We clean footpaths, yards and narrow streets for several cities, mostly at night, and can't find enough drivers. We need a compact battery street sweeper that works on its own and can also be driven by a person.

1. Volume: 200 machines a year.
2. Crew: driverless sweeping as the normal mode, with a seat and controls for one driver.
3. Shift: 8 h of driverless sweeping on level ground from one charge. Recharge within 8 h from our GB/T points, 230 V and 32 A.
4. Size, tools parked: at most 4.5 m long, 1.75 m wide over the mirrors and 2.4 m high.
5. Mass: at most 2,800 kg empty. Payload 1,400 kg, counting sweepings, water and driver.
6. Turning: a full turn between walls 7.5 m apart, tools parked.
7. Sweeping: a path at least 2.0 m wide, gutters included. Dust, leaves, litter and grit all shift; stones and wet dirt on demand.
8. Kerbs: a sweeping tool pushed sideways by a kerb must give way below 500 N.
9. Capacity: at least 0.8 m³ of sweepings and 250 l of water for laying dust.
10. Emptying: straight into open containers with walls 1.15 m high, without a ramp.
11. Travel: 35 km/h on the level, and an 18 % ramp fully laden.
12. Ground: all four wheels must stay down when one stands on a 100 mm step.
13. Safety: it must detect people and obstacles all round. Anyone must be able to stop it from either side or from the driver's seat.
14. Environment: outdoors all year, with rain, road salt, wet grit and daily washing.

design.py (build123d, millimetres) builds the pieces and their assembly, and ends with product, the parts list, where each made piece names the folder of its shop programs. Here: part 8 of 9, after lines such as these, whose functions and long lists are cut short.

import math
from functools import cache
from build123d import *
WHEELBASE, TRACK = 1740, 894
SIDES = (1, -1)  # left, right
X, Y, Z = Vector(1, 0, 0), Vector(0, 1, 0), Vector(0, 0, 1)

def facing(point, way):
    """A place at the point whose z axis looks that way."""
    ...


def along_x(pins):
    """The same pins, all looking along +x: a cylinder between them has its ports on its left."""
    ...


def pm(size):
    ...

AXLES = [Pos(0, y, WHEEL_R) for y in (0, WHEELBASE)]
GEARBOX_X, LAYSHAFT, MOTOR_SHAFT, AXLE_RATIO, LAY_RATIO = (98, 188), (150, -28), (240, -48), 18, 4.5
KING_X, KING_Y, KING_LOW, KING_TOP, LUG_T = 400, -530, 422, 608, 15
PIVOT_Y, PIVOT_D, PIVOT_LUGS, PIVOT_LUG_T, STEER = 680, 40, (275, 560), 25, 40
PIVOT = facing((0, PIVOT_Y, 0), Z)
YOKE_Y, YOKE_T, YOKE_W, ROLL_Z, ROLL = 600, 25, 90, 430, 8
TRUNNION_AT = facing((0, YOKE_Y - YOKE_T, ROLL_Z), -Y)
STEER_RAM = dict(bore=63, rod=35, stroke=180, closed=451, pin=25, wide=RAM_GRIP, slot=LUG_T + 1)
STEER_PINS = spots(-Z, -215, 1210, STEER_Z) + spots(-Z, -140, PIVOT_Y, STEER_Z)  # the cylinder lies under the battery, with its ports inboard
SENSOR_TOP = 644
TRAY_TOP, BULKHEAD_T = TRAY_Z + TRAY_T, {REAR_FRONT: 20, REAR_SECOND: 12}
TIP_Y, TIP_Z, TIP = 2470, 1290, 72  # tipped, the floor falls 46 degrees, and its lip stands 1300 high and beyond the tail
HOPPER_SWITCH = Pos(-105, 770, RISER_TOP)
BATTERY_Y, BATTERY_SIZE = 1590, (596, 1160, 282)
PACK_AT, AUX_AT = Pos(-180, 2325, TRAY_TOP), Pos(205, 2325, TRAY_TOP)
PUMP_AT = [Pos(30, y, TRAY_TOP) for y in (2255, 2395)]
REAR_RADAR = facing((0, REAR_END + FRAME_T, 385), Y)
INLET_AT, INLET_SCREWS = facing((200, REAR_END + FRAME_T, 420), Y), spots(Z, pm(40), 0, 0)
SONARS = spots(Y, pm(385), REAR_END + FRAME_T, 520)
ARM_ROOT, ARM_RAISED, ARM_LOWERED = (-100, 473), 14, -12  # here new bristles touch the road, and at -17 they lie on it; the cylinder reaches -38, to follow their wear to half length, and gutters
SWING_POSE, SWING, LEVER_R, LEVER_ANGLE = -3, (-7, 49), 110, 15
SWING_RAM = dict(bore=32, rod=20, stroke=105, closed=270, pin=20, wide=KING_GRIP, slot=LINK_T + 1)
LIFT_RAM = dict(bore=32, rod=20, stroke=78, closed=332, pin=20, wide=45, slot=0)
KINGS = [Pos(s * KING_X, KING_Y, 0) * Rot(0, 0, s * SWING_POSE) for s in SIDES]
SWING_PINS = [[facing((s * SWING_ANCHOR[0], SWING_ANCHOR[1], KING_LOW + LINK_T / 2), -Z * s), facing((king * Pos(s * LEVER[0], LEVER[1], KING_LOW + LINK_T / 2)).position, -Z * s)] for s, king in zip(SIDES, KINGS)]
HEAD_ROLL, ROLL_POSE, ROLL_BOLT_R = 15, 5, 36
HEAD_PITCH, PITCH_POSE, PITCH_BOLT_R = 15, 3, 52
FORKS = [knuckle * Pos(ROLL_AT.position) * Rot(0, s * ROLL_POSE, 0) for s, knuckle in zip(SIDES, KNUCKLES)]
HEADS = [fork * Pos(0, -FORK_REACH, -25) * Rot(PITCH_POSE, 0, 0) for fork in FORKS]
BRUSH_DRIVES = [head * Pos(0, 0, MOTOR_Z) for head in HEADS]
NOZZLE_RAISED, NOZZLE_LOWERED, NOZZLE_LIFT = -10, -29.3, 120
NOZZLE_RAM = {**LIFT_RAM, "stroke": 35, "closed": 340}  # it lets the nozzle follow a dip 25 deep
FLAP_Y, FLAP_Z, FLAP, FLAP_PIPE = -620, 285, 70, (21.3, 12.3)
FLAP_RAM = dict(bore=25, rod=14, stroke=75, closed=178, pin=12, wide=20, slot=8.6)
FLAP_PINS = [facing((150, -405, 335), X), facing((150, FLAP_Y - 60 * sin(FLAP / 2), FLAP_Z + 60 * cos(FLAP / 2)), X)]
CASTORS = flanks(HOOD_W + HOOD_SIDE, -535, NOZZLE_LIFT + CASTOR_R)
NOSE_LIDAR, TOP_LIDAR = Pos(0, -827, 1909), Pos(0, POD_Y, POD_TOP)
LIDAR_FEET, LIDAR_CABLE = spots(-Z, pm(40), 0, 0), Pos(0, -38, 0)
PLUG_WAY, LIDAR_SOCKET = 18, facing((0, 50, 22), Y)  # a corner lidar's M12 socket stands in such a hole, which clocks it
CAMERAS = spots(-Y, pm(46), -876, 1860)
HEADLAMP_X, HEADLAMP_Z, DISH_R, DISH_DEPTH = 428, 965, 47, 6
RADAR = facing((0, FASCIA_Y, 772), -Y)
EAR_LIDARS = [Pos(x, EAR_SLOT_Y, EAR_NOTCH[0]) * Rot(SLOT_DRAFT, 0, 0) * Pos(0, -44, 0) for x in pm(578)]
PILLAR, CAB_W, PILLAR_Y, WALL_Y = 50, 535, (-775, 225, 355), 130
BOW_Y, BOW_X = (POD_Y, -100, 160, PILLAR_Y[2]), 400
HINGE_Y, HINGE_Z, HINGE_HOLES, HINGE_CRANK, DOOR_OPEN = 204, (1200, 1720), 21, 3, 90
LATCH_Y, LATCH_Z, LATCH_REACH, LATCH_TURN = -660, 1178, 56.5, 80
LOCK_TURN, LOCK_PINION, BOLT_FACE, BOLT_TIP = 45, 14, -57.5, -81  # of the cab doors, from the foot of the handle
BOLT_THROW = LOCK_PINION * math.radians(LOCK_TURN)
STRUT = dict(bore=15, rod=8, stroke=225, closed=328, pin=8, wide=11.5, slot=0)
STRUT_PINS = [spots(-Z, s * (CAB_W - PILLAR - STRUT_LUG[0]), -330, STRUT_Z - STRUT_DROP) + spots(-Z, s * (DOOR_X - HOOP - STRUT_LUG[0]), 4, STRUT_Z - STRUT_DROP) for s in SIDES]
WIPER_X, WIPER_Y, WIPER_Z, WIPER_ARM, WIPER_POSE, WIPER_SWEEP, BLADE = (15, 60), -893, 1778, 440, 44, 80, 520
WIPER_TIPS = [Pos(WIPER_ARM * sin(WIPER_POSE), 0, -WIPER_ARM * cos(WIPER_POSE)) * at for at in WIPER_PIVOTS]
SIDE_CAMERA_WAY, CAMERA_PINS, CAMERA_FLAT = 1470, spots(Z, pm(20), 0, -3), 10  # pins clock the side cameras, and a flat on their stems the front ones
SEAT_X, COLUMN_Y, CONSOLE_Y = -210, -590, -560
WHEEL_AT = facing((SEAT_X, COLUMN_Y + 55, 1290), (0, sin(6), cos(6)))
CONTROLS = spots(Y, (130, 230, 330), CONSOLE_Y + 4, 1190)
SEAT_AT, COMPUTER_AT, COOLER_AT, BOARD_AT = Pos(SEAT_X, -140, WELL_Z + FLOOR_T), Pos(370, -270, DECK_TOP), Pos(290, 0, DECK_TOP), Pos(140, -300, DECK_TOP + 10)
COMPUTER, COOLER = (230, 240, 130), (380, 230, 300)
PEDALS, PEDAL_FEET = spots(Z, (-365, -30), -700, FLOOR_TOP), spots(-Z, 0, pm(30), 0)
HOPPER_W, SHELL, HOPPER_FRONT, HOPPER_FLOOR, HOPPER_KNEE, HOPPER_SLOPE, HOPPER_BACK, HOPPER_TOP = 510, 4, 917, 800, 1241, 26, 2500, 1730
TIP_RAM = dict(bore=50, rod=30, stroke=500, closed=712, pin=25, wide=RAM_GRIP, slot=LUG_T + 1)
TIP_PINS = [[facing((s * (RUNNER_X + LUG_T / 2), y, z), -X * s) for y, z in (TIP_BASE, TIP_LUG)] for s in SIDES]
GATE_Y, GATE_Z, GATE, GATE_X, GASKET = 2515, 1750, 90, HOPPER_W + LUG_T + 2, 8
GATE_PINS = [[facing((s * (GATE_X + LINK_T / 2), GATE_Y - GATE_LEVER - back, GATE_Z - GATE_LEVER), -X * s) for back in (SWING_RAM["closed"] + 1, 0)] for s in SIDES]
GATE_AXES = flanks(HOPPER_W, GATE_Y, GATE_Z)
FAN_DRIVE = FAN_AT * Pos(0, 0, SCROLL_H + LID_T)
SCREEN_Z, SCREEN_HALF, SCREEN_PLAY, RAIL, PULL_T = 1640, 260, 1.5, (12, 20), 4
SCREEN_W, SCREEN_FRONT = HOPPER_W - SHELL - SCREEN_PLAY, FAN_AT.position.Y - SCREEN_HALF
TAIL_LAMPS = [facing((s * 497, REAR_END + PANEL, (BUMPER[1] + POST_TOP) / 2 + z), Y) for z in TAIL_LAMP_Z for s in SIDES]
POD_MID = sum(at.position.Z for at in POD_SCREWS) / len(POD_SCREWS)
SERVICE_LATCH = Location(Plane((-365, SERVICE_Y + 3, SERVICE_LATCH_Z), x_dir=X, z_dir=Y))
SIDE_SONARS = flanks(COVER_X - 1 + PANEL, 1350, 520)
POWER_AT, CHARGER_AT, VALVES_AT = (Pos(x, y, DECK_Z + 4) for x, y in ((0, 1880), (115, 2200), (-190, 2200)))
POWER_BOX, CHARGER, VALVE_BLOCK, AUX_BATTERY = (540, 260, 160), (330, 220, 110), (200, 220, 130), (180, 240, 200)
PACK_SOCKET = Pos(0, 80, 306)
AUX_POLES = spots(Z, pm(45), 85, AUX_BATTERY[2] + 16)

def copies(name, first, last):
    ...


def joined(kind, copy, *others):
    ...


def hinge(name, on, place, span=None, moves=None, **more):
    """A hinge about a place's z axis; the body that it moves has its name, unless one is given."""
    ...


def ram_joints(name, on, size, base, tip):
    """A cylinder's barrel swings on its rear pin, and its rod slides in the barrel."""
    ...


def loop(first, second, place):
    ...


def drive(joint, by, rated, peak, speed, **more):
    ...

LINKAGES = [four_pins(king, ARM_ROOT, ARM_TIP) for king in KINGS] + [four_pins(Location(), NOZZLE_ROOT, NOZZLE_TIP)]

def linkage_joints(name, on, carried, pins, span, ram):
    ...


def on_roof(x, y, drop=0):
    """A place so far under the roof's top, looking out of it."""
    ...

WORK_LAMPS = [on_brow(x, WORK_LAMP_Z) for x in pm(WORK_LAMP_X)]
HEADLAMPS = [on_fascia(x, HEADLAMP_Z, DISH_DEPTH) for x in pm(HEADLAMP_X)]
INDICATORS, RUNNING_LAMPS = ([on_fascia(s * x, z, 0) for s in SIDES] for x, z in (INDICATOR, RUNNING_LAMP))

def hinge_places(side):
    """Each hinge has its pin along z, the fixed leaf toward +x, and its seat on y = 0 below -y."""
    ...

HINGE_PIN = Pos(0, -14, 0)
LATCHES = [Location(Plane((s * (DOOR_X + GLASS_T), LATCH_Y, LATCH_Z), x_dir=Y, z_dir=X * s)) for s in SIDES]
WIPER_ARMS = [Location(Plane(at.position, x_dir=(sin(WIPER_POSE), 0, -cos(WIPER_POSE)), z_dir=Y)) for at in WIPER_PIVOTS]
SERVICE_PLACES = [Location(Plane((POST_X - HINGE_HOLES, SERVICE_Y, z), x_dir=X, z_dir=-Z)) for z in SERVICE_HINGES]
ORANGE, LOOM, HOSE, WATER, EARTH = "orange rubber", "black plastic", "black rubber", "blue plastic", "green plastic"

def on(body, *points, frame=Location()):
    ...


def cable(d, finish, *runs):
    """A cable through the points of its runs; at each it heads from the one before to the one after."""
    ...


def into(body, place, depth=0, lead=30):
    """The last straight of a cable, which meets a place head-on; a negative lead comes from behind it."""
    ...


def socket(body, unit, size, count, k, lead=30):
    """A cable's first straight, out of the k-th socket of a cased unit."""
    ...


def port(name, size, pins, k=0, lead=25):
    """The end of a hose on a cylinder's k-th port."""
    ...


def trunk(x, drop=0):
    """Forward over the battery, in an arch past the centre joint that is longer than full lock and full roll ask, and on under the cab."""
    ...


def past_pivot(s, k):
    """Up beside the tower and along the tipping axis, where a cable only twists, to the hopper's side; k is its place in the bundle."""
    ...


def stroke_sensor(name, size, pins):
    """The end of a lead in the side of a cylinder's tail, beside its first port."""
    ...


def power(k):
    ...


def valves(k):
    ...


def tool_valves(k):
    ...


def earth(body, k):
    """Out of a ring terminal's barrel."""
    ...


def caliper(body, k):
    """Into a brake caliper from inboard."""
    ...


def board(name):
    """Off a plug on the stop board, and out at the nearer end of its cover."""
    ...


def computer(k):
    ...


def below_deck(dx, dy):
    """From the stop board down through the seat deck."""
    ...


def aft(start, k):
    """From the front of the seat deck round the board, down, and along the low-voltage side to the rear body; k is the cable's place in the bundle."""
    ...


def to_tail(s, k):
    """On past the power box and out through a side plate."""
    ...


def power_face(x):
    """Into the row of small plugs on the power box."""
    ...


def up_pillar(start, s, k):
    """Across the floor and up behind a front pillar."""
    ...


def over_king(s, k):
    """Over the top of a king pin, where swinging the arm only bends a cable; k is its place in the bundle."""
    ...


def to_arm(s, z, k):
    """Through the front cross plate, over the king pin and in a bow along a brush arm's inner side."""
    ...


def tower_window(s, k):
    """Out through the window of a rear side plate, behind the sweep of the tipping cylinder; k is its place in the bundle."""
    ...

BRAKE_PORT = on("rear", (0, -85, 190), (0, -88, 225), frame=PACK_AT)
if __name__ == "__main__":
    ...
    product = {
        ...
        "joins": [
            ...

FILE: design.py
            *joined("press", "Tip bush-1", "Tip boss-1"), *joined("press", "Tip bush-2", "Tip boss-2"), *joined("press", "Tip bush-3", "Tip boss-2"), *joined("press", "Tip bush-4", "Tip boss-1"),
            *joined("crimp", "Rivet nut 6-1", "Tank shelf-1"), *joined("crimp", "Rivet nut 6-2", "Tank shelf-1"), *joined("crimp", "Rivet nut 6-3", "Tank shelf-2"),
            *joined("crimp", "Rivet nut 6-4", "Tank shelf-2"), *joined("crimp", "Rivet nut 6-5", "Outrigger-1"), *joined("crimp", "Rivet nut 6-6", "Outrigger-5"),
            *joined("crimp", "Rivet nut 6-7", "Outrigger-2"), *joined("crimp", "Rivet nut 6-8", "Outrigger-6"), *joined("crimp", "Rivet nut 6-9", "Outrigger-3"),
            *joined("crimp", "Rivet nut 6-10", "Outrigger-7"), *joined("crimp", "Rivet nut 6-11", "Outrigger-4"), *joined("crimp", "Rivet nut 6-12", "Outrigger-8"),
            *joined("crimp", "Rivet nut 6-13", "Tail post-1"), *joined("crimp", "Rivet nut 6-14", "Tail post-1"), *joined("crimp", "Rivet nut 6-15", "Tail post-1"),
            *joined("crimp", "Rivet nut 6-16", "Tail post-1"), *joined("crimp", "Rivet nut 6-17", "Mudguard-3"), *joined("crimp", "Rivet nut 6-18", "Mudguard-3"),
            *joined("crimp", "Rivet nut 6-19", "Mudguard-4"), *joined("crimp", "Rivet nut 6-20", "Mudguard-4"), *joined("crimp", "Rivet nut 8-1", "Tank shelf-1"),
            *joined("crimp", "Rivet nut 8-2", "Tank shelf-1"), *joined("crimp", "Rivet nut 8-3", "Tank shelf-2"), *joined("crimp", "Rivet nut 8-4", "Tank shelf-2"),
            *joined("glue", "Inlet gasket-1", "Riser stand-1"), *joined("press", "Tyre-1", "Front rim-1"), *joined("press", "Tyre-2", "Rear rim-1"), *joined("press", "Tyre-3", "Front rim-2"),
            *joined("press", "Tyre-4", "Rear rim-2"), *joined("weld", "Link plate-1", "Link sleeve-1"), *joined("weld", "Link plate-2", "Link sleeve-1"), *joined("press", "Arm bush-1", "Link plate-1"),
            *joined("press", "Arm bush-2", "Link plate-1"), *joined("press", "Arm bush-3", "Link plate-2"), *joined("press", "Arm bush-4", "Link plate-2"),
            *joined("weld", "Link plate-3", "Link sleeve-2"), *joined("weld", "Link plate-4", "Link sleeve-2"), *joined("press", "Arm bush-5", "Link plate-3"),
            *joined("press", "Arm bush-6", "Link plate-3"), *joined("press", "Arm bush-7", "Link plate-4"), *joined("press", "Arm bush-8", "Link plate-4"),
            *joined("weld", "Nozzle side-1", "Nozzle hood-1"), *joined("weld", "Nozzle side-2", "Nozzle hood-1"), *joined("weld", "Nozzle cheek-1", "Nozzle hood-1"),
            *joined("weld", "Nozzle cheek-2", "Nozzle hood-1"), *joined("weld", "Spigot-2", "Nozzle hood-1"), *joined("weld", "Flap anchor-1", "Nozzle hood-1"),
            *joined("crimp", "Rivet nut 6-21", "Nozzle hood-1"), *joined("crimp", "Rivet nut 6-22", "Nozzle hood-1"), *joined("crimp", "Rivet nut 6-23", "Nozzle hood-1"),
            *joined("crimp", "Rivet nut 6-24", "Nozzle hood-1"), *joined("weld", "Flap plate-1", "Flap pipe-1"), *joined("weld", "Flap lever-1", "Flap pipe-1"),
            *joined("weld", "King cheek-1", "King lever-1"), *joined("weld", "King cheek-2", "King lever-1"), *joined("weld", "King plate-1", *copies("King cheek", 1, 2)),
            *joined("press", "Arm bush-9", "King lever-1"), *joined("press", "Arm bush-10", "King plate-1"), *joined("weld", "Link plate-5", "Link sleeve-3"),
            *joined("weld", "Link plate-6", "Link sleeve-3"), *joined("press", "Arm bush-11", "Link plate-5"), *joined("press", "Arm bush-12", "Link plate-5"),
            *joined("press", "Arm bush-13", "Link plate-6"), *joined("press", "Arm bush-14", "Link plate-6"), *joined("weld", "Link plate-7", "Link sleeve-4"),
            *joined("weld", "Link plate-8", "Link sleeve-4"), *joined("press", "Arm bush-15", "Link plate-7"), *joined("press", "Arm bush-16", "Link plate-7"),
            *joined("press", "Arm bush-17", "Link plate-8"), *joined("press", "Arm bush-18", "Link plate-8"), *joined("weld", "Knuckle cheek-1", "Knuckle plate-1"),
            *joined("weld", "Knuckle cheek-2", "Knuckle plate-1"), *joined("weld", "Fork cheek-1", "Head fork-1"), *joined("weld", "Fork cheek-2", "Head fork-1"),
            *joined("weld", "Cradle cheek-1", "Motor cradle-1"), *joined("weld", "Cradle cheek-2", "Motor cradle-1"), *joined("weld", "Jet pipe-1", "Motor cover-1"),
            *joined("weld", "King cheek-3", "King lever-2"), *joined("weld", "King cheek-4", "King lever-2"), *joined("weld", "King plate-2", *copies("King cheek", 3, 4)),
            *joined("press", "Arm bush-19", "King lever-2"), *joined("press", "Arm bush-20", "King plate-2"), *joined("weld", "Link plate-9", "Link sleeve-5"),
            *joined("weld", "Link plate-10", "Link sleeve-5"), *joined("press", "Arm bush-21", "Link plate-9"), *joined("press", "Arm bush-22", "Link plate-9"),
            *joined("press", "Arm bush-23", "Link plate-10"), *joined("press", "Arm bush-24", "Link plate-10"), *joined("weld", "Link plate-11", "Link sleeve-6"),
            *joined("weld", "Link plate-12", "Link sleeve-6"), *joined("press", "Arm bush-25", "Link plate-11"), *joined("press", "Arm bush-26", "Link plate-11"),
            *joined("press", "Arm bush-27", "Link plate-12"), *joined("press", "Arm bush-28", "Link plate-12"), *joined("weld", "Knuckle cheek-3", "Knuckle plate-2"),
            *joined("weld", "Knuckle cheek-4", "Knuckle plate-2"), *joined("weld", "Fork cheek-3", "Head fork-2"), *joined("weld", "Fork cheek-4", "Head fork-2"),
            *joined("weld", "Cradle cheek-3", "Motor cradle-2"), *joined("weld", "Cradle cheek-4", "Motor cradle-2"), *joined("weld", "Jet pipe-2", "Motor cover-2"),
            *joined("weld", "Floor beam-1", "Floor pan-1"), *joined("weld", "Cab leg-1", "Floor beam-1"), *joined("weld", "Cab leg-2", "Floor beam-1"), *joined("weld", "Cab leg-3", "Floor beam-1"),
            *joined("weld", "Cab leg-4", "Floor beam-1"), *joined("weld", "Cab foot-1", *copies("Cab leg", 1, 2)), *joined("weld", "Cab foot-2", *copies("Cab leg", 3, 4)),
            *joined("weld", "Front pillar-1", "Floor pan-1"), *joined("weld", "Front pillar-2", "Floor pan-1"), *joined("weld", "Hinge pillar-1", "Floor pan-1"),
            *joined("weld", "Hinge pillar-2", "Floor pan-1"), *joined("weld", "Rear pillar-1", "Floor pan-1", "Floor beam-1"), *joined("weld", "Rear pillar-2", "Floor pan-1", "Floor beam-1"),
            *joined("weld", "Front wall-1", "Floor pan-1", *copies("Front pillar", 1, 2)), *joined("weld", "Fascia bracket-1", "Front wall-1"), *joined("weld", "Fascia bracket-2", "Front wall-1"),
            *joined("weld", "Rear wall-1", "Floor pan-1", *copies("Hinge pillar", 1, 2)), *joined("weld", "Strap lug-1", "Rear wall-1"), *joined("weld", "Strap lug-2", "Rear wall-1"),
            *joined("weld", "Roof rail-1", "Front pillar-1", "Hinge pillar-1", "Rear pillar-1"), *joined("weld", "Roof rail-2", "Front pillar-2", "Hinge pillar-2", "Rear pillar-2"),
            *joined("weld", "Strut lug-1", "Roof rail-1"), *joined("weld", "Strut lug-2", "Roof rail-2"), *joined("weld", "Header-1", *copies("Roof rail", 1, 2)),
            *joined("weld", "Roof bow-1", *copies("Roof rail", 1, 2)), *joined("weld", "Roof bow-2", *copies("Roof rail", 1, 2)), *joined("weld", "Roof bow-3", *copies("Roof rail", 1, 2)),
            *joined("weld", "Roof bow-4", *copies("Roof rail", 1, 2)), *joined("weld", "Lidar post-1", "Roof bow-1"), *joined("weld", "Lidar plate-1", "Lidar post-1"),
            *joined("crimp", "Rivet nut 6-25", "Front pillar-1"), *joined("crimp", "Rivet nut 6-26", "Front pillar-1"), *joined("crimp", "Rivet nut 6-27", "Front pillar-1"),
            *joined("crimp", "Rivet nut 6-28", "Front pillar-2"), *joined("crimp", "Rivet nut 6-29", "Front pillar-2"), *joined("crimp", "Rivet nut 6-30", "Front pillar-2"),
            *joined("crimp", "Rivet nut 6-31", "Rear pillar-1"), *joined("crimp", "Rivet nut 6-32", "Rear pillar-1"), *joined("crimp", "Rivet nut 6-33", "Rear pillar-2"),
            *joined("crimp", "Rivet nut 6-34", "Rear pillar-2"), *joined("crimp", "Rivet nut 6-35", "Rear pillar-1"), *joined("crimp", "Rivet nut 6-36", "Rear pillar-1"),
            *joined("crimp", "Rivet nut 6-37", "Rear pillar-2"), *joined("crimp", "Rivet nut 6-38", "Rear pillar-2"), *joined("crimp", "Rivet nut 6-39", "Hinge pillar-1"),
            *joined("crimp", "Rivet nut 6-40", "Hinge pillar-1"), *joined("crimp", "Rivet nut 6-41", "Hinge pillar-1"), *joined("crimp", "Rivet nut 6-42", "Hinge pillar-1"),
            *joined("crimp", "Rivet nut 6-43", "Hinge pillar-2"), *joined("crimp", "Rivet nut 6-44", "Hinge pillar-2"), *joined("crimp", "Rivet nut 6-45", "Hinge pillar-2"),
            *joined("crimp", "Rivet nut 6-46", "Hinge pillar-2"), *joined("crimp", "Rivet nut 6-47", "Front wall-1"), *joined("crimp", "Rivet nut 6-48", "Front wall-1"),
            *joined("crimp", "Rivet nut 6-49", "Front wall-1"), *joined("crimp", "Rivet nut 6-50", "Front wall-1"), *joined("crimp", "Rivet nut 6-51", "Fascia bracket-2"),
            *joined("crimp", "Rivet nut 6-52", "Fascia bracket-2"), *joined("crimp", "Rivet nut 6-53", "Fascia bracket-1"), *joined("crimp", "Rivet nut 6-54", "Fascia bracket-1"),
            *joined("crimp", "Rivet nut 6-55", "Floor pan-1"), *joined("crimp", "Rivet nut 6-56", "Floor pan-1"), *joined("crimp", "Rivet nut 8-5", "Floor pan-1"),
            *joined("crimp", "Rivet nut 8-6", "Floor pan-1"), *joined("crimp", "Rivet nut 8-7", "Floor pan-1"), *joined("crimp", "Rivet nut 8-8", "Floor pan-1"),
            *joined("crimp", "Rivet nut 8-9", "Floor pan-1"), *joined("crimp", "Rivet nut 8-10", "Floor pan-1"), *joined("crimp", "Rivet nut 8-11", "Roof bow-1"),
            *joined("crimp", "Rivet nut 8-12", "Roof bow-1"), *joined("crimp", "Rivet nut 8-13", "Roof bow-2"), *joined("crimp", "Rivet nut 8-14", "Roof bow-2"),
            *joined("crimp", "Rivet nut 8-15", "Roof bow-3"), *joined("crimp", "Rivet nut 8-16", "Roof bow-3"), *joined("crimp", "Rivet nut 8-17", "Roof bow-4"),
            *joined("crimp", "Rivet nut 8-18", "Roof bow-4"), *joined("press", "Filler cap-1", "Water tank-1"), *joined("press", "Tank outlet-1", "Water tank-1"),
            *joined("press", "Tank outlet-2", "Water tank-1"), *joined("press", "Tank outlet-3", "Water tank-1"), *joined("weld", "Column post-1", "Column stand-1"),
            *joined("weld", "Column post-2", "Column stand-1"), *joined("weld", "Console post-1", "Console stand-1"), *joined("weld", "Console post-2", "Console stand-1"),
            *joined("crimp", "Rivet nut 6-57", "Roof cap-1"), *joined("crimp", "Rivet nut 6-58", "Roof cap-1"), *joined("glue", "Door seal-1", "Front pillar-1"),
            *joined("glue", "Floor pan-1", *copies("Sill seal", 1, 2)), *joined("weld", "Seat well-1", "Floor pan-1", "Well back-1"), *joined("weld", "Well back-1", "Floor pan-1"),
            *[[f"Tank pad-{2 * k + n + 1}", f"{name} pillar-{k + 1}", "glue"] for k in (0, 1) for n, name in enumerate(("Hinge", "Rear"))],
            *joined("weld", "Column stand-1", *copies("Stand rib", 1, 2)), *joined("weld", "Console stand-1", *copies("Stand rib", 3, 4)),
            *[[f"Striker nut-{k + 1}", f"Front pillar-{k // 2 + 1}", "crimp"] for k in range(4)], *joined("press", "Tank overflow-1", "Water tank-1"),
            *joined("glue", "Door seal-2", "Front pillar-2"), *joined("weld", "Mirror socket-1", "Mirror bracket-1", "Mirror arm-1"), *joined("clamp", "Left mirror-1", "Mirror arm-1"),
            *joined("weld", "Door brace-1", "Door hoop-1"), *joined("weld", "Strut lug-3", "Door hoop-1"), *joined("crimp", "Rivet nut 6-59", "Door hoop-1"),
            *joined("crimp", "Rivet nut 6-60", "Door hoop-1"), *joined("crimp", "Rivet nut 6-61", "Door hoop-1"), *joined("crimp", "Rivet nut 6-62", "Door hoop-1"),
            *joined("glue", "Door glass-1", "Door hoop-1", "Door brace-1"), *joined("glue", "Left door skin-1", "Door glass-1"), *joined("weld", "Mirror socket-2", "Mirror bracket-2", "Mirror arm-2"),
            *[[f"Window frame-{k}", f"Door glass-{k}", "glue"] for k in (1, 2)],
            *[join for k in range(1, 5) for join in ([f"Roof tab-{k}", "Header-1", "weld"], [f"Roof nut-{k}", f"Roof tab-{k}", "crimp"])],
            *joined("clamp", "Right mirror-1", "Mirror arm-2"), *joined("weld", "Door brace-2", "Door hoop-2"), *joined("weld", "Strut lug-4", "Door hoop-2"),
            *joined("crimp", "Rivet nut 6-63", "Door hoop-2"), *joined("crimp", "Rivet nut 6-64", "Door hoop-2"), *joined("crimp", "Rivet nut 6-65", "Door hoop-2"),
            *joined("crimp", "Rivet nut 6-66", "Door hoop-2"), *joined("glue", "Door glass-2", "Door hoop-2", "Door brace-2"), *joined("glue", "Right door skin-1", "Door glass-2"),
            *joined("glue", "Screen surround-1", *copies("Front pillar", 1, 2)), *joined("glue", "Radar surround-1", "Fascia-1"), *joined("crimp", "Rivet nut 8-19", "Equipment deck-1"),
            *joined("crimp", "Rivet nut 8-20", "Equipment deck-1"), *joined("crimp", "Rivet nut 8-21", "Equipment deck-1"), *joined("crimp", "Rivet nut 8-22", "Equipment deck-1"),
            *joined("press", "Tank outlet-4", "Saddle tank-1"), *joined("press", "Tank outlet-5", "Saddle tank-1"), *joined("press", "Tank outlet-6", "Saddle tank-2"),
            *joined("press", "Tank outlet-7", "Saddle tank-2"), *joined("weld", "Hopper side-1", "Hopper belly-1"), *joined("weld", "Hopper side-2", "Hopper belly-1"),
            *joined("weld", "Nose floor-1", "Hopper belly-1"), *joined("weld", "Hopper nose-1", *copies("Hopper side", 1, 2), "Nose floor-1"), *joined("weld", "Inlet pipe-1", "Nose floor-1"),
            *joined("weld", "Deflector-1", "Hopper nose-1"), *joined("weld", "Debris screen-1", *copies("Screen pull", 1, 2)), *joined("weld", "Screen rail-1", "Hopper side-1"), *joined("weld", "Screen rail-2", "Hopper side-2"),
            *joined("weld", "Hopper top-1", "Left exhaust wall-1", "Right exhaust wall-1", *copies("Exhaust post", 1, 4)),
            *joined("weld", "Hopper top-1", *copies("Hopper side", 1, 2), "Hopper nose-1"), *joined("weld", "Runner-1", "Hopper belly-1"),
            *joined("weld", "Runner-2", "Hopper belly-1"), *joined("weld", "Hopper rib-1", "Hopper belly-1", *copies("Runner", 1, 2)),
            *[join for k in (1, 2) for join in joined("weld", f"Rib end-{k}", "Hopper belly-1", f"Runner-{k}", f"Hopper side-{k}")],
            *[join for k in (1, 2) for join in joined("weld", f"Hopper bearer-{k}", "Hopper belly-1", *copies("Runner", 1, 2), *copies("Hopper side", 1, 2))],
            *joined("weld", "Hopper foot-1", "Hopper belly-1", "Hopper side-1"), *joined("weld", "Hopper foot-2", "Hopper belly-1", "Hopper side-2"), *joined("weld", "Gate lug-1", "Hopper side-1"),
            *joined("weld", "Gate lug-2", "Hopper side-2"), *joined("weld", "Hopper side-1", *copies("Anchor boss", 1, 2)), *joined("weld", "Hopper side-2", *copies("Anchor boss", 3, 4)),
            *joined("weld", "Cover stay-1", "Hopper side-1"),
            *joined("weld", "Cover stay-2", "Hopper side-2"), *joined("weld", "Cover stay-3", "Hopper side-1"), *joined("weld", "Cover stay-4", "Hopper side-2"),
            *joined("weld", "Cover stay-5", "Hopper side-1"), *joined("weld", "Cover stay-6", "Hopper side-2"), *joined("weld", "Cover stay-7", "Hopper side-1"),
            *joined("weld", "Cover stay-8", "Hopper side-2"), *joined("weld", "Cover stay-9", "Hopper side-1"), *joined("weld", "Cover stay-10", "Hopper side-2"),
            *joined("weld", "Cover stay-11", "Hopper side-1"), *joined("weld", "Cover stay-12", "Hopper side-2"), *joined("weld", "Cover stay-13", "Hopper side-1"),
            *joined("weld", "Cover stay-14", "Hopper side-2"), *joined("weld", "Cover stay-15", "Hopper side-1"), *joined("weld", "Cover stay-16", "Hopper side-2"),
            *joined("weld", "Top stay-1", "Hopper top-1"), *joined("weld", "Top stay-2", "Hopper top-1"), *joined("weld", "Top stay-3", "Hopper top-1"), *joined("weld", "Top stay-4", "Hopper top-1"),
            *joined("weld", "Top stay-5", "Hopper top-1"), *joined("weld", "Top stay-6", "Hopper top-1"), *joined("weld", "Fan inlet-1", "Hopper top-1"), *joined("weld", "Fan scroll-1", "Hopper top-1"),
            *joined("weld", "Fan post-1", "Hopper top-1"), *joined("weld", "Fan post-2", "Hopper top-1"), *joined("weld", "Fan post-3", "Hopper top-1"), *joined("weld", "Fan post-4", "Hopper top-1"),
            *joined("crimp", "Rivet nut 6-67", "Cover stay-1"), *joined("crimp", "Rivet nut 6-68", "Cover stay-2"), *joined("crimp", "Rivet nut 6-69", "Cover stay-3"),
            *joined("crimp", "Rivet nut 6-70", "Cover stay-4"), *joined("crimp", "Rivet nut 6-71", "Cover stay-5"), *joined("crimp", "Rivet nut 6-72", "Cover stay-6"),
            *joined("crimp", "Rivet nut 6-73", "Cover stay-7"), *joined("crimp", "Rivet nut 6-74", "Cover stay-8"), *joined("crimp", "Rivet nut 6-75", "Cover stay-9"),
            *joined("crimp", "Rivet nut 6-76", "Cover stay-10"), *joined("crimp", "Rivet nut 6-77", "Cover stay-11"), *joined("crimp", "Rivet nut 6-78", "Cover stay-12"),
            *joined("crimp", "Rivet nut 6-79", "Cover stay-13"), *joined("crimp", "Rivet nut 6-80", "Cover stay-14"), *joined("crimp", "Rivet nut 6-81", "Cover stay-15"),
            *joined("crimp", "Rivet nut 6-82", "Cover stay-16"), *joined("crimp", "Rivet nut 6-83", "Top stay-1"), *joined("crimp", "Rivet nut 6-84", "Top stay-2"),
            *joined("crimp", "Rivet nut 6-85", "Top stay-3"), *joined("crimp", "Rivet nut 6-86", "Top stay-4"), *joined("crimp", "Rivet nut 6-87", "Top stay-5"),
            *joined("crimp", "Rivet nut 6-88", "Top stay-6"), *joined("weld", "Impeller blade-1", "Impeller disc-1"), *joined("weld", "Impeller blade-2", "Impeller disc-1"),
            *joined("weld", "Impeller blade-3", "Impeller disc-1"), *joined("weld", "Impeller blade-4", "Impeller disc-1"), *joined("weld", "Impeller blade-5", "Impeller disc-1"),
            *joined("weld", "Impeller blade-6", "Impeller disc-1"), *joined("weld", "Impeller blade-7", "Impeller disc-1"), *joined("weld", "Impeller blade-8", "Impeller disc-1"),
            *joined("weld", "Impeller blade-9", "Impeller disc-1"), *joined("weld", "Impeller blade-10", "Impeller disc-1"), *joined("weld", "Impeller ring-1", *copies("Impeller blade", 1, 10)),
            *joined("weld", "Gate arm-1", "Gate-1"), *joined("weld", "Gate arm-2", "Gate-1"), *joined("press", "Arm bush-29", "Gate arm-2"), *joined("press", "Arm bush-30", "Gate arm-1"),
            *joined("glue", "Gate seal-1", "Gate-1"),
        ],
        "joints": [
            hinge("oscillation", "front", TRUNNION_AT, [-ROLL, ROLL], "yoke", holds_by="load"),
            hinge("articulation", "yoke", PIVOT, [-STEER, STEER], "rear"),
            *ram_joints("steering", "rear", STEER_RAM, *STEER_PINS),
            *[hinge(f"{end} {side} wheel", end, axle * facing((s * TRACK / 2, 0, 0), X)) for end, axle in zip(("front", "rear"), AXLES) for side, s in zip(("left", "right"), SIDES)],
            hinge("layshaft", "front", AXLES[0] * facing((GEARBOX_X[0], *LAYSHAFT), X)),
            hinge("traction rotor", "front", AXLES[0] * facing((GEARBOX_X[0], *MOTOR_SHAFT), X)),
            *linkage_joints("nozzle", "front", "nozzle", LINKAGES[2], [NOZZLE_LOWERED - NOZZLE_RAISED, 0], NOZZLE_RAM),
            hinge("flap", "nozzle", facing((0, FLAP_Y, FLAP_Z), -X), [0, FLAP]),
            *ram_joints("flap", "nozzle", FLAP_RAM, *FLAP_PINS),
            *[joint for k, (side, s) in enumerate(zip(("left", "right"), SIDES)) for joint in (
                hinge(f"{side} castor", "nozzle", CASTORS[k]),
                hinge(f"{side} swing", "front", facing(KINGS[k].position + Z * KING_LOW, Z * s), SWING),
                *ram_joints(f"{side} swing", "front", SWING_RAM, *SWING_PINS[k]),
                *linkage_joints(side, f"{side} swing", f"{side} knuckle", LINKAGES[k], [0, ARM_RAISED - ARM_LOWERED], LIFT_RAM),
                # both tilts are set with their bolts slack, and clamped by them
                hinge(f"{side} roll", f"{side} knuckle", FORKS[k] * facing((0, 0, 0), Y * s), [-HEAD_ROLL - ROLL_POSE, HEAD_ROLL - ROLL_POSE], after={f"{side} swing": 30, f"{side} lift": 14}, holds_by=[f"Tilt bolt-{7 * k + 2}", f"Head fork-{k + 1}"]),
                hinge(f"{side} pitch", f"{side} roll", HEADS[k] * facing((0, 0, 0), X), [-PITCH_POSE, HEAD_PITCH - PITCH_POSE], after={f"{side} swing": 30, f"{side} lift": 14}, holds_by=[f"Tilt bolt-{7 * k + 5}", f"Fork cheek-{2 * k + 1}"]),
                hinge(f"{side} brush", f"{side} pitch", BRUSH_DRIVES[k]))],
            hinge("handwheel", "front", WHEEL_AT, holds_by=["Steering column-1", "Steering wheel-1"]),
            hinge("wiper", "front", WIPER_ARMS[0], [0, WIPER_SWEEP]),
            hinge("wiper idler", "front", WIPER_ARMS[1]),
            hinge("blade", "wiper", WIPER_TIPS[0]),

            *[joint for k, (side, s) in enumerate(zip(("left", "right"), SIDES)) for joint in (
                hinge(f"{side} door", "front", hinge_places(s)[0] * HINGE_PIN, [0, DOOR_OPEN], after={f"{side} latch": LOCK_TURN}, holds_by=[f"Fixed leaf-{2 * k + 1}", f"Moving leaf-{2 * k + 1}"]),
                *ram_joints(f"{side} strut", "front", STRUT, *STRUT_PINS[k]),  # past centre while the door is shut; it holds the open door with 52 N m, and ends its swing
                hinge(f"{side} latch", f"{side} door", LATCHES[k], [0, LOCK_TURN], holds_by=[f"Latch housing-{k + 1}", f"Latch handle-{k + 1}"]),
                {"name": f"{side} bolt", "type": "slide", "on": f"{side} door", "moves": f"{side} bolt", "at": (LATCHES[k] * Pos(BOLT_TIP, 0, BOLT_FACE)).position, "axis": Y, "range": [0, BOLT_THROW]})],
            hinge("tip", "rear", facing((0, TIP_Y, TIP_Z), -X), [0, TIP], "hopper"),
            *[joint for side, pins in zip(("left", "right"), TIP_PINS) for joint in ram_joints(f"{side} tip", "rear", TIP_RAM, *pins)],
            hinge("gate", "hopper", GATE_AXES[0], [0, GATE]),
            *[joint for side, pins in zip(("left", "right"), GATE_PINS) for joint in ram_joints(f"{side} gate", "hopper", SWING_RAM, *pins)],
            hinge("fan", "hopper", FAN_DRIVE),
            {"name": "screen", "type": "slide", "on": "hopper", "moves": "screen", "at": [0, SCREEN_FRONT, SCREEN_Z], "axis": Y, "range": [0, HOPPER_BACK - SCREEN_FRONT + 20], "after": {"gate": GATE}, "comes_out": True},
            hinge("service door", "rear", SERVICE_PLACES[0] * HINGE_PIN, [0, DOOR_OPEN], after={"service latch": LATCH_TURN}, holds_by=["Fixed leaf-5", "Moving leaf-5"]),
            hinge("service latch", "service door", SERVICE_LATCH, [0, LATCH_TURN], holds_by=["Latch housing-3", "Latch handle-3"]),
        ],
        "loops": [
            loop("steering rod", "yoke", STEER_PINS[1]),
            loop("flap rod", "flap", FLAP_PINS[1]),
            *[loop(f"{side} swing rod", f"{side} swing", pins[1]) for side, pins in zip(("left", "right"), SWING_PINS)],
            *[loop(f"{name} {part}", carried, pins[3]) for name, carried, pins in zip(("left", "right", "nozzle"), ("left knuckle", "right knuckle", "nozzle"), LINKAGES) for part in ("upper link", "lift rod")],
            loop("wiper idler", "blade", WIPER_TIPS[1]),
            *[loop(f"{side} strut rod", f"{side} door", pins[1]) for side, pins in zip(("left", "right"), STRUT_PINS)],
            *[loop(f"{side} tip rod", "hopper", pins[1]) for side, pins in zip(("left", "right"), TIP_PINS)],
            *[loop(f"{side} gate rod", "gate", pins[1]) for side, pins in zip(("left", "right"), GATE_PINS)],
        ],
        "couples": [
            {"follows": "front right wheel", "drive": "front left wheel", "ratio": 1, "between": ["Half shaft-1", "Differential-1"], "unit": True},
            {"follows": "layshaft", "drive": "front left wheel", "ratio": -LAY_RATIO, "between": ["Layshaft-1", "Differential-1"], "unit": True},
            {"follows": "traction rotor", "drive": "layshaft", "ratio": -AXLE_RATIO / LAY_RATIO, "between": ["Traction rotor-1", "Layshaft-1"], "unit": True},
            *[{"follows": f"{side} bolt", "drive": f"{side} latch", "ratio": BOLT_THROW / LOCK_TURN, "between": [f"Door bolt-{k + 1}", f"Inside handle-{k + 1}"], "unit": True} for k, side in enumerate(("left", "right"))],
        ],
        "stops": [
            {"joint": "oscillation", "at": -ROLL, "between": ["Roll stop-1", "Yoke plate-1"]},
            {"joint": "oscillation", "at": ROLL, "between": ["Roll stop-2", "Yoke plate-1"]},
            {"joint": "screen", "at": 0, "between": ["Screen rail-1", "Debris screen-1"]},
            {"joint": "gate", "at": GATE, "between": ["Gate lug-1", "Gate-1"]},
            *[{"joint": f"{side} {joint}", "at": end, "between": [f"Tilt bolt-{7 * k + bolt}", plate]} for k, side in enumerate(("left", "right"))
              for joint, bolt, plate, ends in (("roll", 2, f"Head fork-{k + 1}", (-HEAD_ROLL - ROLL_POSE, HEAD_ROLL - ROLL_POSE)), ("pitch", 5, f"Fork cheek-{2 * k + 1}", (-PITCH_POSE, HEAD_PITCH - PITCH_POSE))) for end in ends],
            *[{"joint": f"{name} door", "at": DOOR_OPEN, "between": [body, f"Moving leaf-{2 * k + 1}"]} for k, (name, body) in enumerate((("left", "Cab back-1"), ("right", "Cab back-1"), ("service", "Tail post-1")))],
        ],
        "drives": [
            drive("articulation", ["Steering barrel-1", "Steering rod-1"], 2500, 3300, 30),
            # 24 kW motor, 70 N m rated and 160 at peak, through 18:1 at 95 %; the torque is that of both front wheels together
            drive("front left wheel", ["Traction stator-1", "Traction rotor-1"], 1200, 2740, 1940, brake=True),
            # tool cylinders: 40 bar rated, and their reliefs open at 50, so that the flap stalls on a brick
            # the arms swing out at 20 bar, and their reliefs open at 25 (rod side) and 18 (piston side), so that an arm gives way at a kerb
            drive("nozzle lift", ["Nozzle barrel-1", "Nozzle rod-1"], 240, 300, 10),
            drive("flap", ["Flap barrel-1", "Flap rod-1"], 63, 79, 70),
            *[row for k, side in enumerate(("left", "right")) for row in (
                drive(f"{side} swing", [f"Swing barrel-{k + 1}", f"Swing rod-{k + 1}"], 90, 112, 25),
                drive(f"{side} lift", [f"Lift barrel-{k + 1}", f"Lift rod-{k + 1}"], 240, 300, 15),  # at work it floats on 11 bar, which leaves 150 N on the bristles
                drive(f"{side} brush", [f"Brush motor-{k + 1}", f"Brush shaft-{k + 1}"], 55, 110, 720))],  # 2.4 N m through 25:1
            drive("wiper", ["Wiper motor-1", "Wiper spindle-1"], 6, 25, 160),
            drive("tip", ["Tip barrel-1", "Tip rod-1"], 12900, 17200, 3.5),  # both cylinders, fully tipped; at lift-off, where the load is greatest, they give 21300 and 28400
            drive("gate", ["Swing barrel-3", "Swing rod-3"], 300, 400, 30),  # both cylinders, at 60 and 80 bar
            drive("fan", ["Fan motor-1", "Fan shaft-1"], 18, 36, 19200),
        ],
        "rolls": {"along": -Y, "wheels": [["front left wheel", "Tyre-1"], ["rear left wheel", "Tyre-2"], ["front right wheel", "Tyre-3"], ["rear right wheel", "Tyre-4"]]},
        "cables": [
            # Supply rails
            #   400 V: battery (100 Ah, 150 A fuse, contactors, interlock) to the power box; from there the traction inverter (24 kW, 110 A peak), the fan inverter (6 kW, 30 A peak),
            #     the hydraulic pack (5.5 kW, 15 A) and the air conditioner (2.5 kW, 7 A). Inlet and charger feed it (6.6 kW).
            #   24 V: converter in the power box (125 A), buffered by the auxiliary battery. Brush motors (31 A, 62 A peak each, own drivers, own fuses); computer (10 A), which feeds
            #     lidars, cameras, radars, sonars and antenna; stop board (12 A), whose switches drive water pump, coolant pump, wiper, beacon and lamps at the controller's command.
            #   Safe 24 V: behind the stop board's two relays, which the three stop buttons open on two channels. It enables both inverters, the brush drivers and the working valves,
            #     and holds the parking brake off. The steering valve hangs on it through a 2 s off-delay relay in the power box, so that the machine brakes under control; then its lock valves hold the joint.
            #   CAN: display and vehicle controller, computer, power box (with the resolver and the hopper switch), battery, both valve blocks, brush drivers, steering column, joystick and angle sensor.
            #     The stroke sensors of the swing, lift, nozzle, flap, tipping and gate cylinders are fed and read by their valve blocks.
            #   Earth: the 400 V rail floats and is watched; straps bond cab, front frame and hopper to the rear frame, which takes the mains earth through the charger.
            #   Oil: the pack feeds both valve blocks at 160 bar, and the brakes from its accumulator; a twin hose goes to each cylinder. The valves are closed-centre, and the pump stands while the accumulator is full.
            # Working modes, chosen on the display or by the computer
            #   Eco, in which it starts and works its shift: the inverter holds the fan to its share of ECO_WATTS (about 2200 rpm), the brushes turn at 80 rpm, it sweeps at 5 km/h,
            #     and the air conditioner is off while the seat is empty
            #   Boost, for stones and wet dirt: fan and brushes at their rated speeds
            *[cable(14, ORANGE, power(k), on("rear", (s * 235, 1560, 800), (s * 255, 1300, 785), (s * 255, 1020, 785), (s * 250, 900, 770), (s * 240, 880, 690)), into("rear", facing((s * 235, BATTERY_Y - 610, TRAY_TOP + 160), -Y), lead=45)) for s, k in ((1, 7), (-1, 0))],
            cable(20, ORANGE, power(6), trunk(170), on("front", (140, 270, 690), (135, 330, 520)), into("front", facing((30, 355, 325), Z), lead=60)),
            cable(10, ORANGE, power(5), trunk(200, 20), on("front", (150, 50, 840), (72, -140, 850), (68, -140, 920), (150, -150, 1020)), socket("front", COOLER_AT, COOLER, 2, 0, 12)[::-1]),
            cable(12, ORANGE, power(4), on("rear", (60, 1690, 950), (130, 1730, 995), (240, 1850, 1000)), tower_window(1, 4), past_pivot(1, 0), on("hopper", (533, 2200, 1470), (533, 1950, 1520), (533, 1900, 1700), (500, 1870, 1800), (400, 1810, 1868), (100, 1650, 1895)), into("hopper", FAN_DRIVE * facing((0, 145, 50), Y), lead=60)),
            cable(10, ORANGE, power(3), on("rear", (-60, 1710, 960), (-60, 1770, 990), (40, 1990, 990), (70, 2040, 930)), socket("rear", CHARGER_AT, CHARGER, 3, 0, 25)[::-1]),
            cable(12, ORANGE, socket("rear", CHARGER_AT, CHARGER, 3, 2, 25), tower_window(1, 0), on("rear", (430, 2350, 780), (430, 2345, 560), (420, 2350, 380), (320, 2340, 345)), into("rear", INLET_AT, 45, -50)),
            cable(10, ORANGE, power(2), on("rear", (-150, 1710, 960), (-250, 1850, 985), (-260, 2200, 990), (-270, 2380, 930), (-215, 2405, 890)), into("rear", PACK_AT * PACK_SOCKET, lead=40)),
            # 24 V and signals
            *[cable(12, LOOM, power(1), on("rear", (-100, 1700, 980), (100, 2000, 1010 + 14 * k), (270, 2300, 950 + 14 * k), (280, 2400, 850 + 14 * k)), into("rear", AUX_AT * at, lead=50)) for k, at in enumerate(AUX_POLES)],
            *[cable(d, LOOM, aft(board(name), k), power_face(x)) for k, (d, name, x) in enumerate(((10, "supply", -130), (6, "safe", -155)))],
            cable(8, LOOM, aft(computer(0), 2), power_face(-180)),
            cable(8, LOOM, power_face(-205)[::-1], on("rear", (-275, 1715, 840), (-287, 1800, 872), (-287, 2010, 872)), valves(0)[::-1]),
            cable(6, LOOM, power_face(-105)[::-1], on("rear", (-100, 1660, 812), (-100, 1650, BATTERY_SIZE[2] + TRAY_TOP))),
            *[cable(6, LOOM, aft(board(name), 3 + k), on("rear", (-60, 1700, 785), (-40, 2100, 785), (-30, 2190, 775)), into("rear", at * Pos(0, 0, 160), lead=70)) for k, (name, at) in enumerate(zip(("water", "coolant"), PUMP_AT))],
            cable(6, LOOM, on("rear", (0, 2010, 940), (-10, 2060, 945), (-60, 2200, 950), (-40, 2328, 974))),
            cable(6, LOOM, into("rear", PIVOT * facing((0, -20, SENSOR_TOP - 12), -Y), lead=20)[::-1], on("rear", (-70, 650, 660), (-140, 740, 760), (-160, 810, 790), (-160, 870, 785)), trunk(-160)[2::-1], power_face(-30)),
            cable(6, LOOM, on("front", (-177, 240, 280), (-190, 300, 300), (-130, 400, 420), (-120, 370, 640)), trunk(-170)[-2::-1], power_face(-230)),
            *[row for k, (side, s) in enumerate((("left", 1), ("right", -1))) for row in (
                cable(12, LOOM, power(1), on("rear", (-115, 1630, 815)), trunk(-152 + 7 * s), on("front", (-125, 60, 765), (s * 140, -260, 700)), to_arm(s, 560, 2), on(f"{side} pitch", (-s * 30, 110, 150), (0, 75, 130), (0, 54, 130), frame=BRUSH_DRIVES[k])),
                cable(6, LOOM, board("headlamps"), on("front", (s * 100, -450, 900), (s * 90, -520, 760), (s * 100, -740, 780), (s * 300, -765, 860), (s * 415, -765, 858), (s * HEADLAMP_X, -802, 850), (s * 420, -870, 930)), into("front", HEADLAMPS[k], 24, -20)),
                *[cable(5, LOOM, board("lamps"), on("front", (s * 100, -450, 908), (s * 90, -520, 768), (s * 100, -740, 788), (s * 300, -765, 868), (s * 415, -765, 864), (s * HEADLAMP_X, -802, 856), (s * 440, -860, 860)), into("front", at[k], 18, -25))
                  for at in (INDICATORS, RUNNING_LAMPS)],
                cable(6, LOOM, computer(1 + k), on("front", (s * 60 + 280, -452, 890), (s * 60 + 260, -448, 840), (s * 300, -448, 800), (s * 440, -460, 760), (s * 478, -560, 740), (s * 450, -720, 730), (s * 440, -742, 690), (s * 470, -775, 668), (s * 560, -780, 680), (s * 578, -762, 745), (s * 578, -790, 770)), into("front", EAR_LIDARS[k] * LIDAR_SOCKET, lead=20)),
                cable(5, LOOM, up_pillar(computer(0), s, 0), on("front", (s * 466, -775, 1455), (s * 485, -775, SIDE_CAMERA_WAY), (s * 540, -775, SIDE_CAMERA_WAY), (s * 572, -820, 1468), (s * 575, -835, 1492))),
                cable(6, LOOM, up_pillar(board("lamps"), s, 1), on("front", (s * 466, -790, 1700), (s * 455, -800, 1765)), into("front", WORK_LAMPS[k], 20, -14)),
                cable(5, LOOM, up_pillar(computer(2), s, 2), on("front", (s * 466, -725, 1700), (s * 400, -715, 1820), (s * 100, -720, 1850)), into("front", CAMERAS[k], 50, -70)),
                cable(6, LOOM, up_pillar((board("beacon"), computer(3))[k], s, 3), on("front", (s * 466, -720, 1690), (s * 445, -640, 1820)), *[on("front", (s * 440, 20, -54), frame=on_roof(0, y)) for y in BOW_Y[:2]],
                      on("front", (s * BOW_X, WALL_Y, 1965), (s * 440, 180, 1964), (s * 410, 300, 1965), (s * BOW_X, BOW_Y[3], 2004))),
                cable(6, LOOM, board("stop loops"), below_deck(7 * s, 10), on("front", (70, 60, 850), (s * 250, 170, 860), (s * 490, 270, 860), (s * 500, 290, 950), (s * 492, 290, 1100), (s * 498, 290, 1150))),
                cable(8, LOOM, aft(board("lamps"), 6 + k), to_tail(s, 0), on("rear", (s * 480, 2390, 1100)), into("rear", TAIL_LAMPS[6 + k], 20, -25)),
                *[cable(6, LOOM, into("rear", upper, 20, -22)[::-1], into("rear", lower, 20, -22)) for lower, upper in zip(TAIL_LAMPS[k::2], TAIL_LAMPS[k + 2::2])],
                cable(5, LOOM, aft(computer(1), 8 + k), to_tail(s, 1), on("rear", (s * 460, 2400, 800), (s * 440, 2420, 600)), into("rear", SONARS[k], 24, -20)),
                cable(6, LOOM, aft(computer(2), 10 + k), to_tail(s, 2), on("rear", (s * 470, 2400, 800), (s * 470, 2430, 600), (s * 500, 2430, 480), (s * 560, 2432, POD_MID), *((s * 578, y, POD_MID) for y in (2455, 2474)))),
                cable(5, LOOM, aft(computer(1), 12 + k), on("rear", (s * 230, 1590, 805), (s * 380, 1450, 792), (s * 470, 1345, 600)), into("rear", SIDE_SONARS[k], 24, -20)))],
            cable(6, LOOM, up_pillar(computer(3), 1, 3), on("front", (462, -715, 1700), (380, -700, 1830), (100, -640, 1900)), into("front", TOP_LIDAR * LIDAR_CABLE, 0, -60)),
            cable(6, LOOM, up_pillar(computer(3), -1, 3), on("front", (-462, -715, 1700), (-380, -700, 1830), (-60, -700, 1910)), into("front", NOSE_LIDAR * LIDAR_SOCKET, lead=35)),
            cable(6, LOOM, up_pillar(board("wiper"), -1, 1), on("front", (-455, -800, 1700), (-400, -810, 1775), (-260, -812, 1784), (-190, -812, 1784))),
            cable(6, LOOM, computer(0), on("front", (80, -480, 850), (20, -600, 800), (0, -760, 850), (0, -805, 850), (0, -900, 790)), into("front", RADAR, 0, -25)),
            cable(6, LOOM, aft(computer(0), 14), to_tail(-1, 3), on("rear", (-450, 2400, 800), (-470, 2430, 600), (-400, 2420, 400), (-320, 2400, 355), (-40, 2400, 385)), into("rear", REAR_RADAR, 0, -35)),
            *[cable(5, LOOM, start, on("front", (260, -480, 940), (300, -535, 940), (300, -590, 945), (300, -630, 1080)), into("front", at, 40, -20))
              for start, at in zip((computer(0), computer(0), board("stop loops") + on("front", (36, -210, 940), (32, -300, 930), (60, -440, 935))), CONTROLS)],
            *[cable(8, LOOM, start, on("front", (x + 10, -500, 1100), (x, -535, 1240), (x, -538, 1286))) for start, x in ((computer(3), 400), (board("commands"), 175))],
            cable(6, LOOM, computer(0), on("front", (-60, -470, 920), (SEAT_X, -530, 980), (SEAT_X, -540, 1050))),
            *[cable(5, LOOM, computer(0), on("front", (60, -460, 860), (at.position.X / 2, -460, 730), (at.position.X, -475, 715)), into("front", at * facing((0, 70, 12), Y), lead=60)) for at in PEDALS],
            cable(8, LOOM, power_face(-80)[::-1], on("rear", (-90, 1600, 805)), trunk(150, 20), on("front", (130, 0, 770), (85, -220, 725)), tool_valves(0)[::-1]),
            *[cable(5, LOOM, tool_valves(2), on("front", (-20, -250, 670), (-100, -290, 580), (-160, -380, 540), (-165, -440, 535), (-145, -500, 510)), way, stroke_sensor(*ram)) for way, ram in (
                *[(on("front", (s * 110, -560, 470), (s * 160, -700, 480)), (f"{side} swing", SWING_RAM, SWING_PINS[k])) for k, (side, s) in enumerate((("left", 1), ("right", -1)))],
                *[(on("front", *[(0, -530, 470), (130, -510, 490)] * (s > 0), (s * 200, -480, 560)) + over_king(s, 1) + on(f"{side} swing", (-s * 60, -80, 590), (-s * 60, -100, 485), frame=KINGS[k]) + on(f"{side} lift barrel", (-s * 45, -165, 525), frame=KINGS[k]), (f"{side} lift", LIFT_RAM, LINKAGES[k][::3]))
                  for k, (side, s) in enumerate((("left", 1), ("right", -1)))],
                (on("front", (-110, -640, 410), (-60, -780, 305)), ("nozzle lift", NOZZLE_RAM, LINKAGES[2][::3])),
                (on("nozzle upper link", (-80, -570, 470), (60, -590, 470), (150, -570, 455), (150, -530, 410)), ("flap", FLAP_RAM, FLAP_PINS)))],
            cable(5, LOOM, valves(0), on("rear", (-255, 2050, 925)), tower_window(-1, 0), on("rear", (-430, 2350, 790), (-410, 2340, 630)), stroke_sensor("right tip", TIP_RAM, along_x(TIP_PINS[1]))),
            cable(5, LOOM, valves(0), on("rear", (-255, 2050, 945)), tower_window(-1, 4), past_pivot(-1, 0), on("hopper", (-533, 2300, 1560)), stroke_sensor("right gate", SWING_RAM, along_x(GATE_PINS[1]))),
            cable(5, LOOM, power_face(-55)[::-1], on("rear", (-50, 1540, 790), (-110, 1300, 788), (-140, 1050, 790), (-150, 880, 790), (-150, 780, 850), (-112, 770, 1050)), into("rear", HOPPER_SWITCH, 24, -25)),
            cable(5, LOOM, computer(0), on("front", (60, -455, 930), (0, -465, 860), (-20, -400, 820), (-50, -290, 820))),  # the seat's switch
            # earth straps
            cable(6, EARTH, earth("front", 0), on("front", (310, 470, 720), (320, 458, 765)), earth("front", 1)[::-1]),
            cable(6, EARTH, earth("front", 2), on("yoke", (205, 500, 760), (215, 620, 900), (270, 740, 800)), earth("rear", 3)[::-1]),
            cable(6, EARTH, earth("rear", 4), on("rear", (350, 2430, 1185), (378, 2462, 1225), (385, TIP_Y, TIP_Z)), on("hopper", (395, 2425, 1290), (385, 2365, 1240)), earth("hopper", 5)[::-1]),
            # oil
            *[cable(14, HOSE, on("rear", (-180 + x, 2240, TRAY_TOP + 190), (-190 + x, 2238, 735), (-280, 2260, 770), (-285, 2330, 780), (-290, 2385, 800), (-290, 2360, 880 + x), (-260, 2310, 890 + x))) for x in pm(20)],
            cable(20, HOSE, valves(1), on("rear", (-230, 2046, 940), (-230, 1980, 990), (-225, 1760, 990), (-220, 1660, 880), (-216, 1610, 805)), trunk(-215, 20), on("front", (-170, 0, 760), (-90, -220, 725)), tool_valves(3)[::-1]),
            cable(20, HOSE, tool_valves(1), on("front", (0, -255, 660), (-80, -290, 570), (-145, -380, 525), (-150, -436, 515), (-140, -500, 500))),
            *[cable(12, HOSE, valves(1), on("rear", (-230, 2046, 940), (-205 + 14 * k, 1980, 1000), (-200 + 14 * k, 1760, 1000), (-190, 1650, 880), (-125 + 14 * k, 1560, 790), (-115 + 14 * k, 1400, 785), (-110 + 14 * k, 1060, 785), (-105 + 14 * k, 1005, 783), (-100 + 14 * k, 980, 720), (-95 + 14 * k, 980, 470), (-90, 1070 - 110 * k, 385)), port("steering", STEER_RAM, STEER_PINS, k, 20)) for k in (0, 1)],
            *[row for k, (side, s) in enumerate((("left", 1), ("right", -1))) for row in (
                cable(12, HOSE, on("front", (-140, -500, 500), (s * 110, -560, 478), (s * 150, -700, 475), (s * 200, -785, 455)), port(f"{side} swing", SWING_RAM, SWING_PINS[k], 0, 12)),
                cable(12, HOSE, on("front", (-140, -500, 500), *[(0, -540, 470), (130, -520, 490)] * (s > 0), (s * 200, -490, 560)), over_king(s, 0), on(f"{side} swing", (-s * 70, -75, 590), (-s * 70, -100, 485), frame=KINGS[k]), on(f"{side} lift barrel", (-s * 50, -170, 520), frame=KINGS[k]), port(f"{side} lift", LIFT_RAM, LINKAGES[k][::3], 0, 10)),
                cable(12, HOSE, valves(2), on("rear", (-150, 2042, 915), (s * 170, 2055, 955)), tower_window(s, 1), on("rear", (s * 415, 2345, 800), (s * 400, 2335, 620)), port(f"{side} tip", TIP_RAM, along_x(TIP_PINS[k]), 0, 30)))],
            cable(12, HOSE, on("front", (-140, -500, 500), (-100, -640, 420), (-60, -800, 310)), port("nozzle lift", NOZZLE_RAM, LINKAGES[2][::3], 0, 30)),
            cable(10, HOSE, on("front", (-140, -500, 500)), on("nozzle upper link", (-80, -560, 470), (60, -580, 470), (160, -560, 455), (160, -500, 405)), port("flap", FLAP_RAM, FLAP_PINS, 0, 20)),
            *[cable(12, HOSE, valves(3), on("rear", (-110, 2045, 925), (s * 170, 2065, 985)), tower_window(s, 3), past_pivot(s, 1), on("hopper", (s * 533, 2280, 1560)), port(f"{side} gate", SWING_RAM, along_x(GATE_PINS[k]), 0, 30))
              for k, (side, s) in enumerate((("left", 1), ("right", -1)))],
            # brakes: one line to each axle; the rear one is a twin, which also holds the parking brake off
            cable(8, HOSE, BRAKE_PORT, on("rear", (-200, 2200, 760), (-240, 2100, 785), (-240, 1700, 785)), trunk(-235)[1:], on("front", (-200, 100, 735), (-200, -60, 715), (-200, -180, 640), (-215, -200, 540))),
            cable(8, HOSE, BRAKE_PORT, on("rear", (-250, 2245, 725), (-325, 2285, 680), (-334, 2325, 580), (-334, 2335, 420), (-320, 2325, 345), (-200, 2260, 340), (0, 2100, 370), (0, 1800, 440), (0, 1600, 440))),
            *[row for k, s in enumerate(SIDES) for row in (
                cable(8, HOSE, on("front", (-215, -200, 540), (-210, -195, 440), *[(-130, -160, 310), (150, -170, 300)] * (s > 0), (s * 225, -165, 340), (s * 265, -130, 345)), caliper("front", k)),
                cable(8, HOSE, on("rear", (0, 1600, 440), (s * 120, 1595, 380), (s * 260, 1610, 345)), caliper("rear", 2 + k)))],
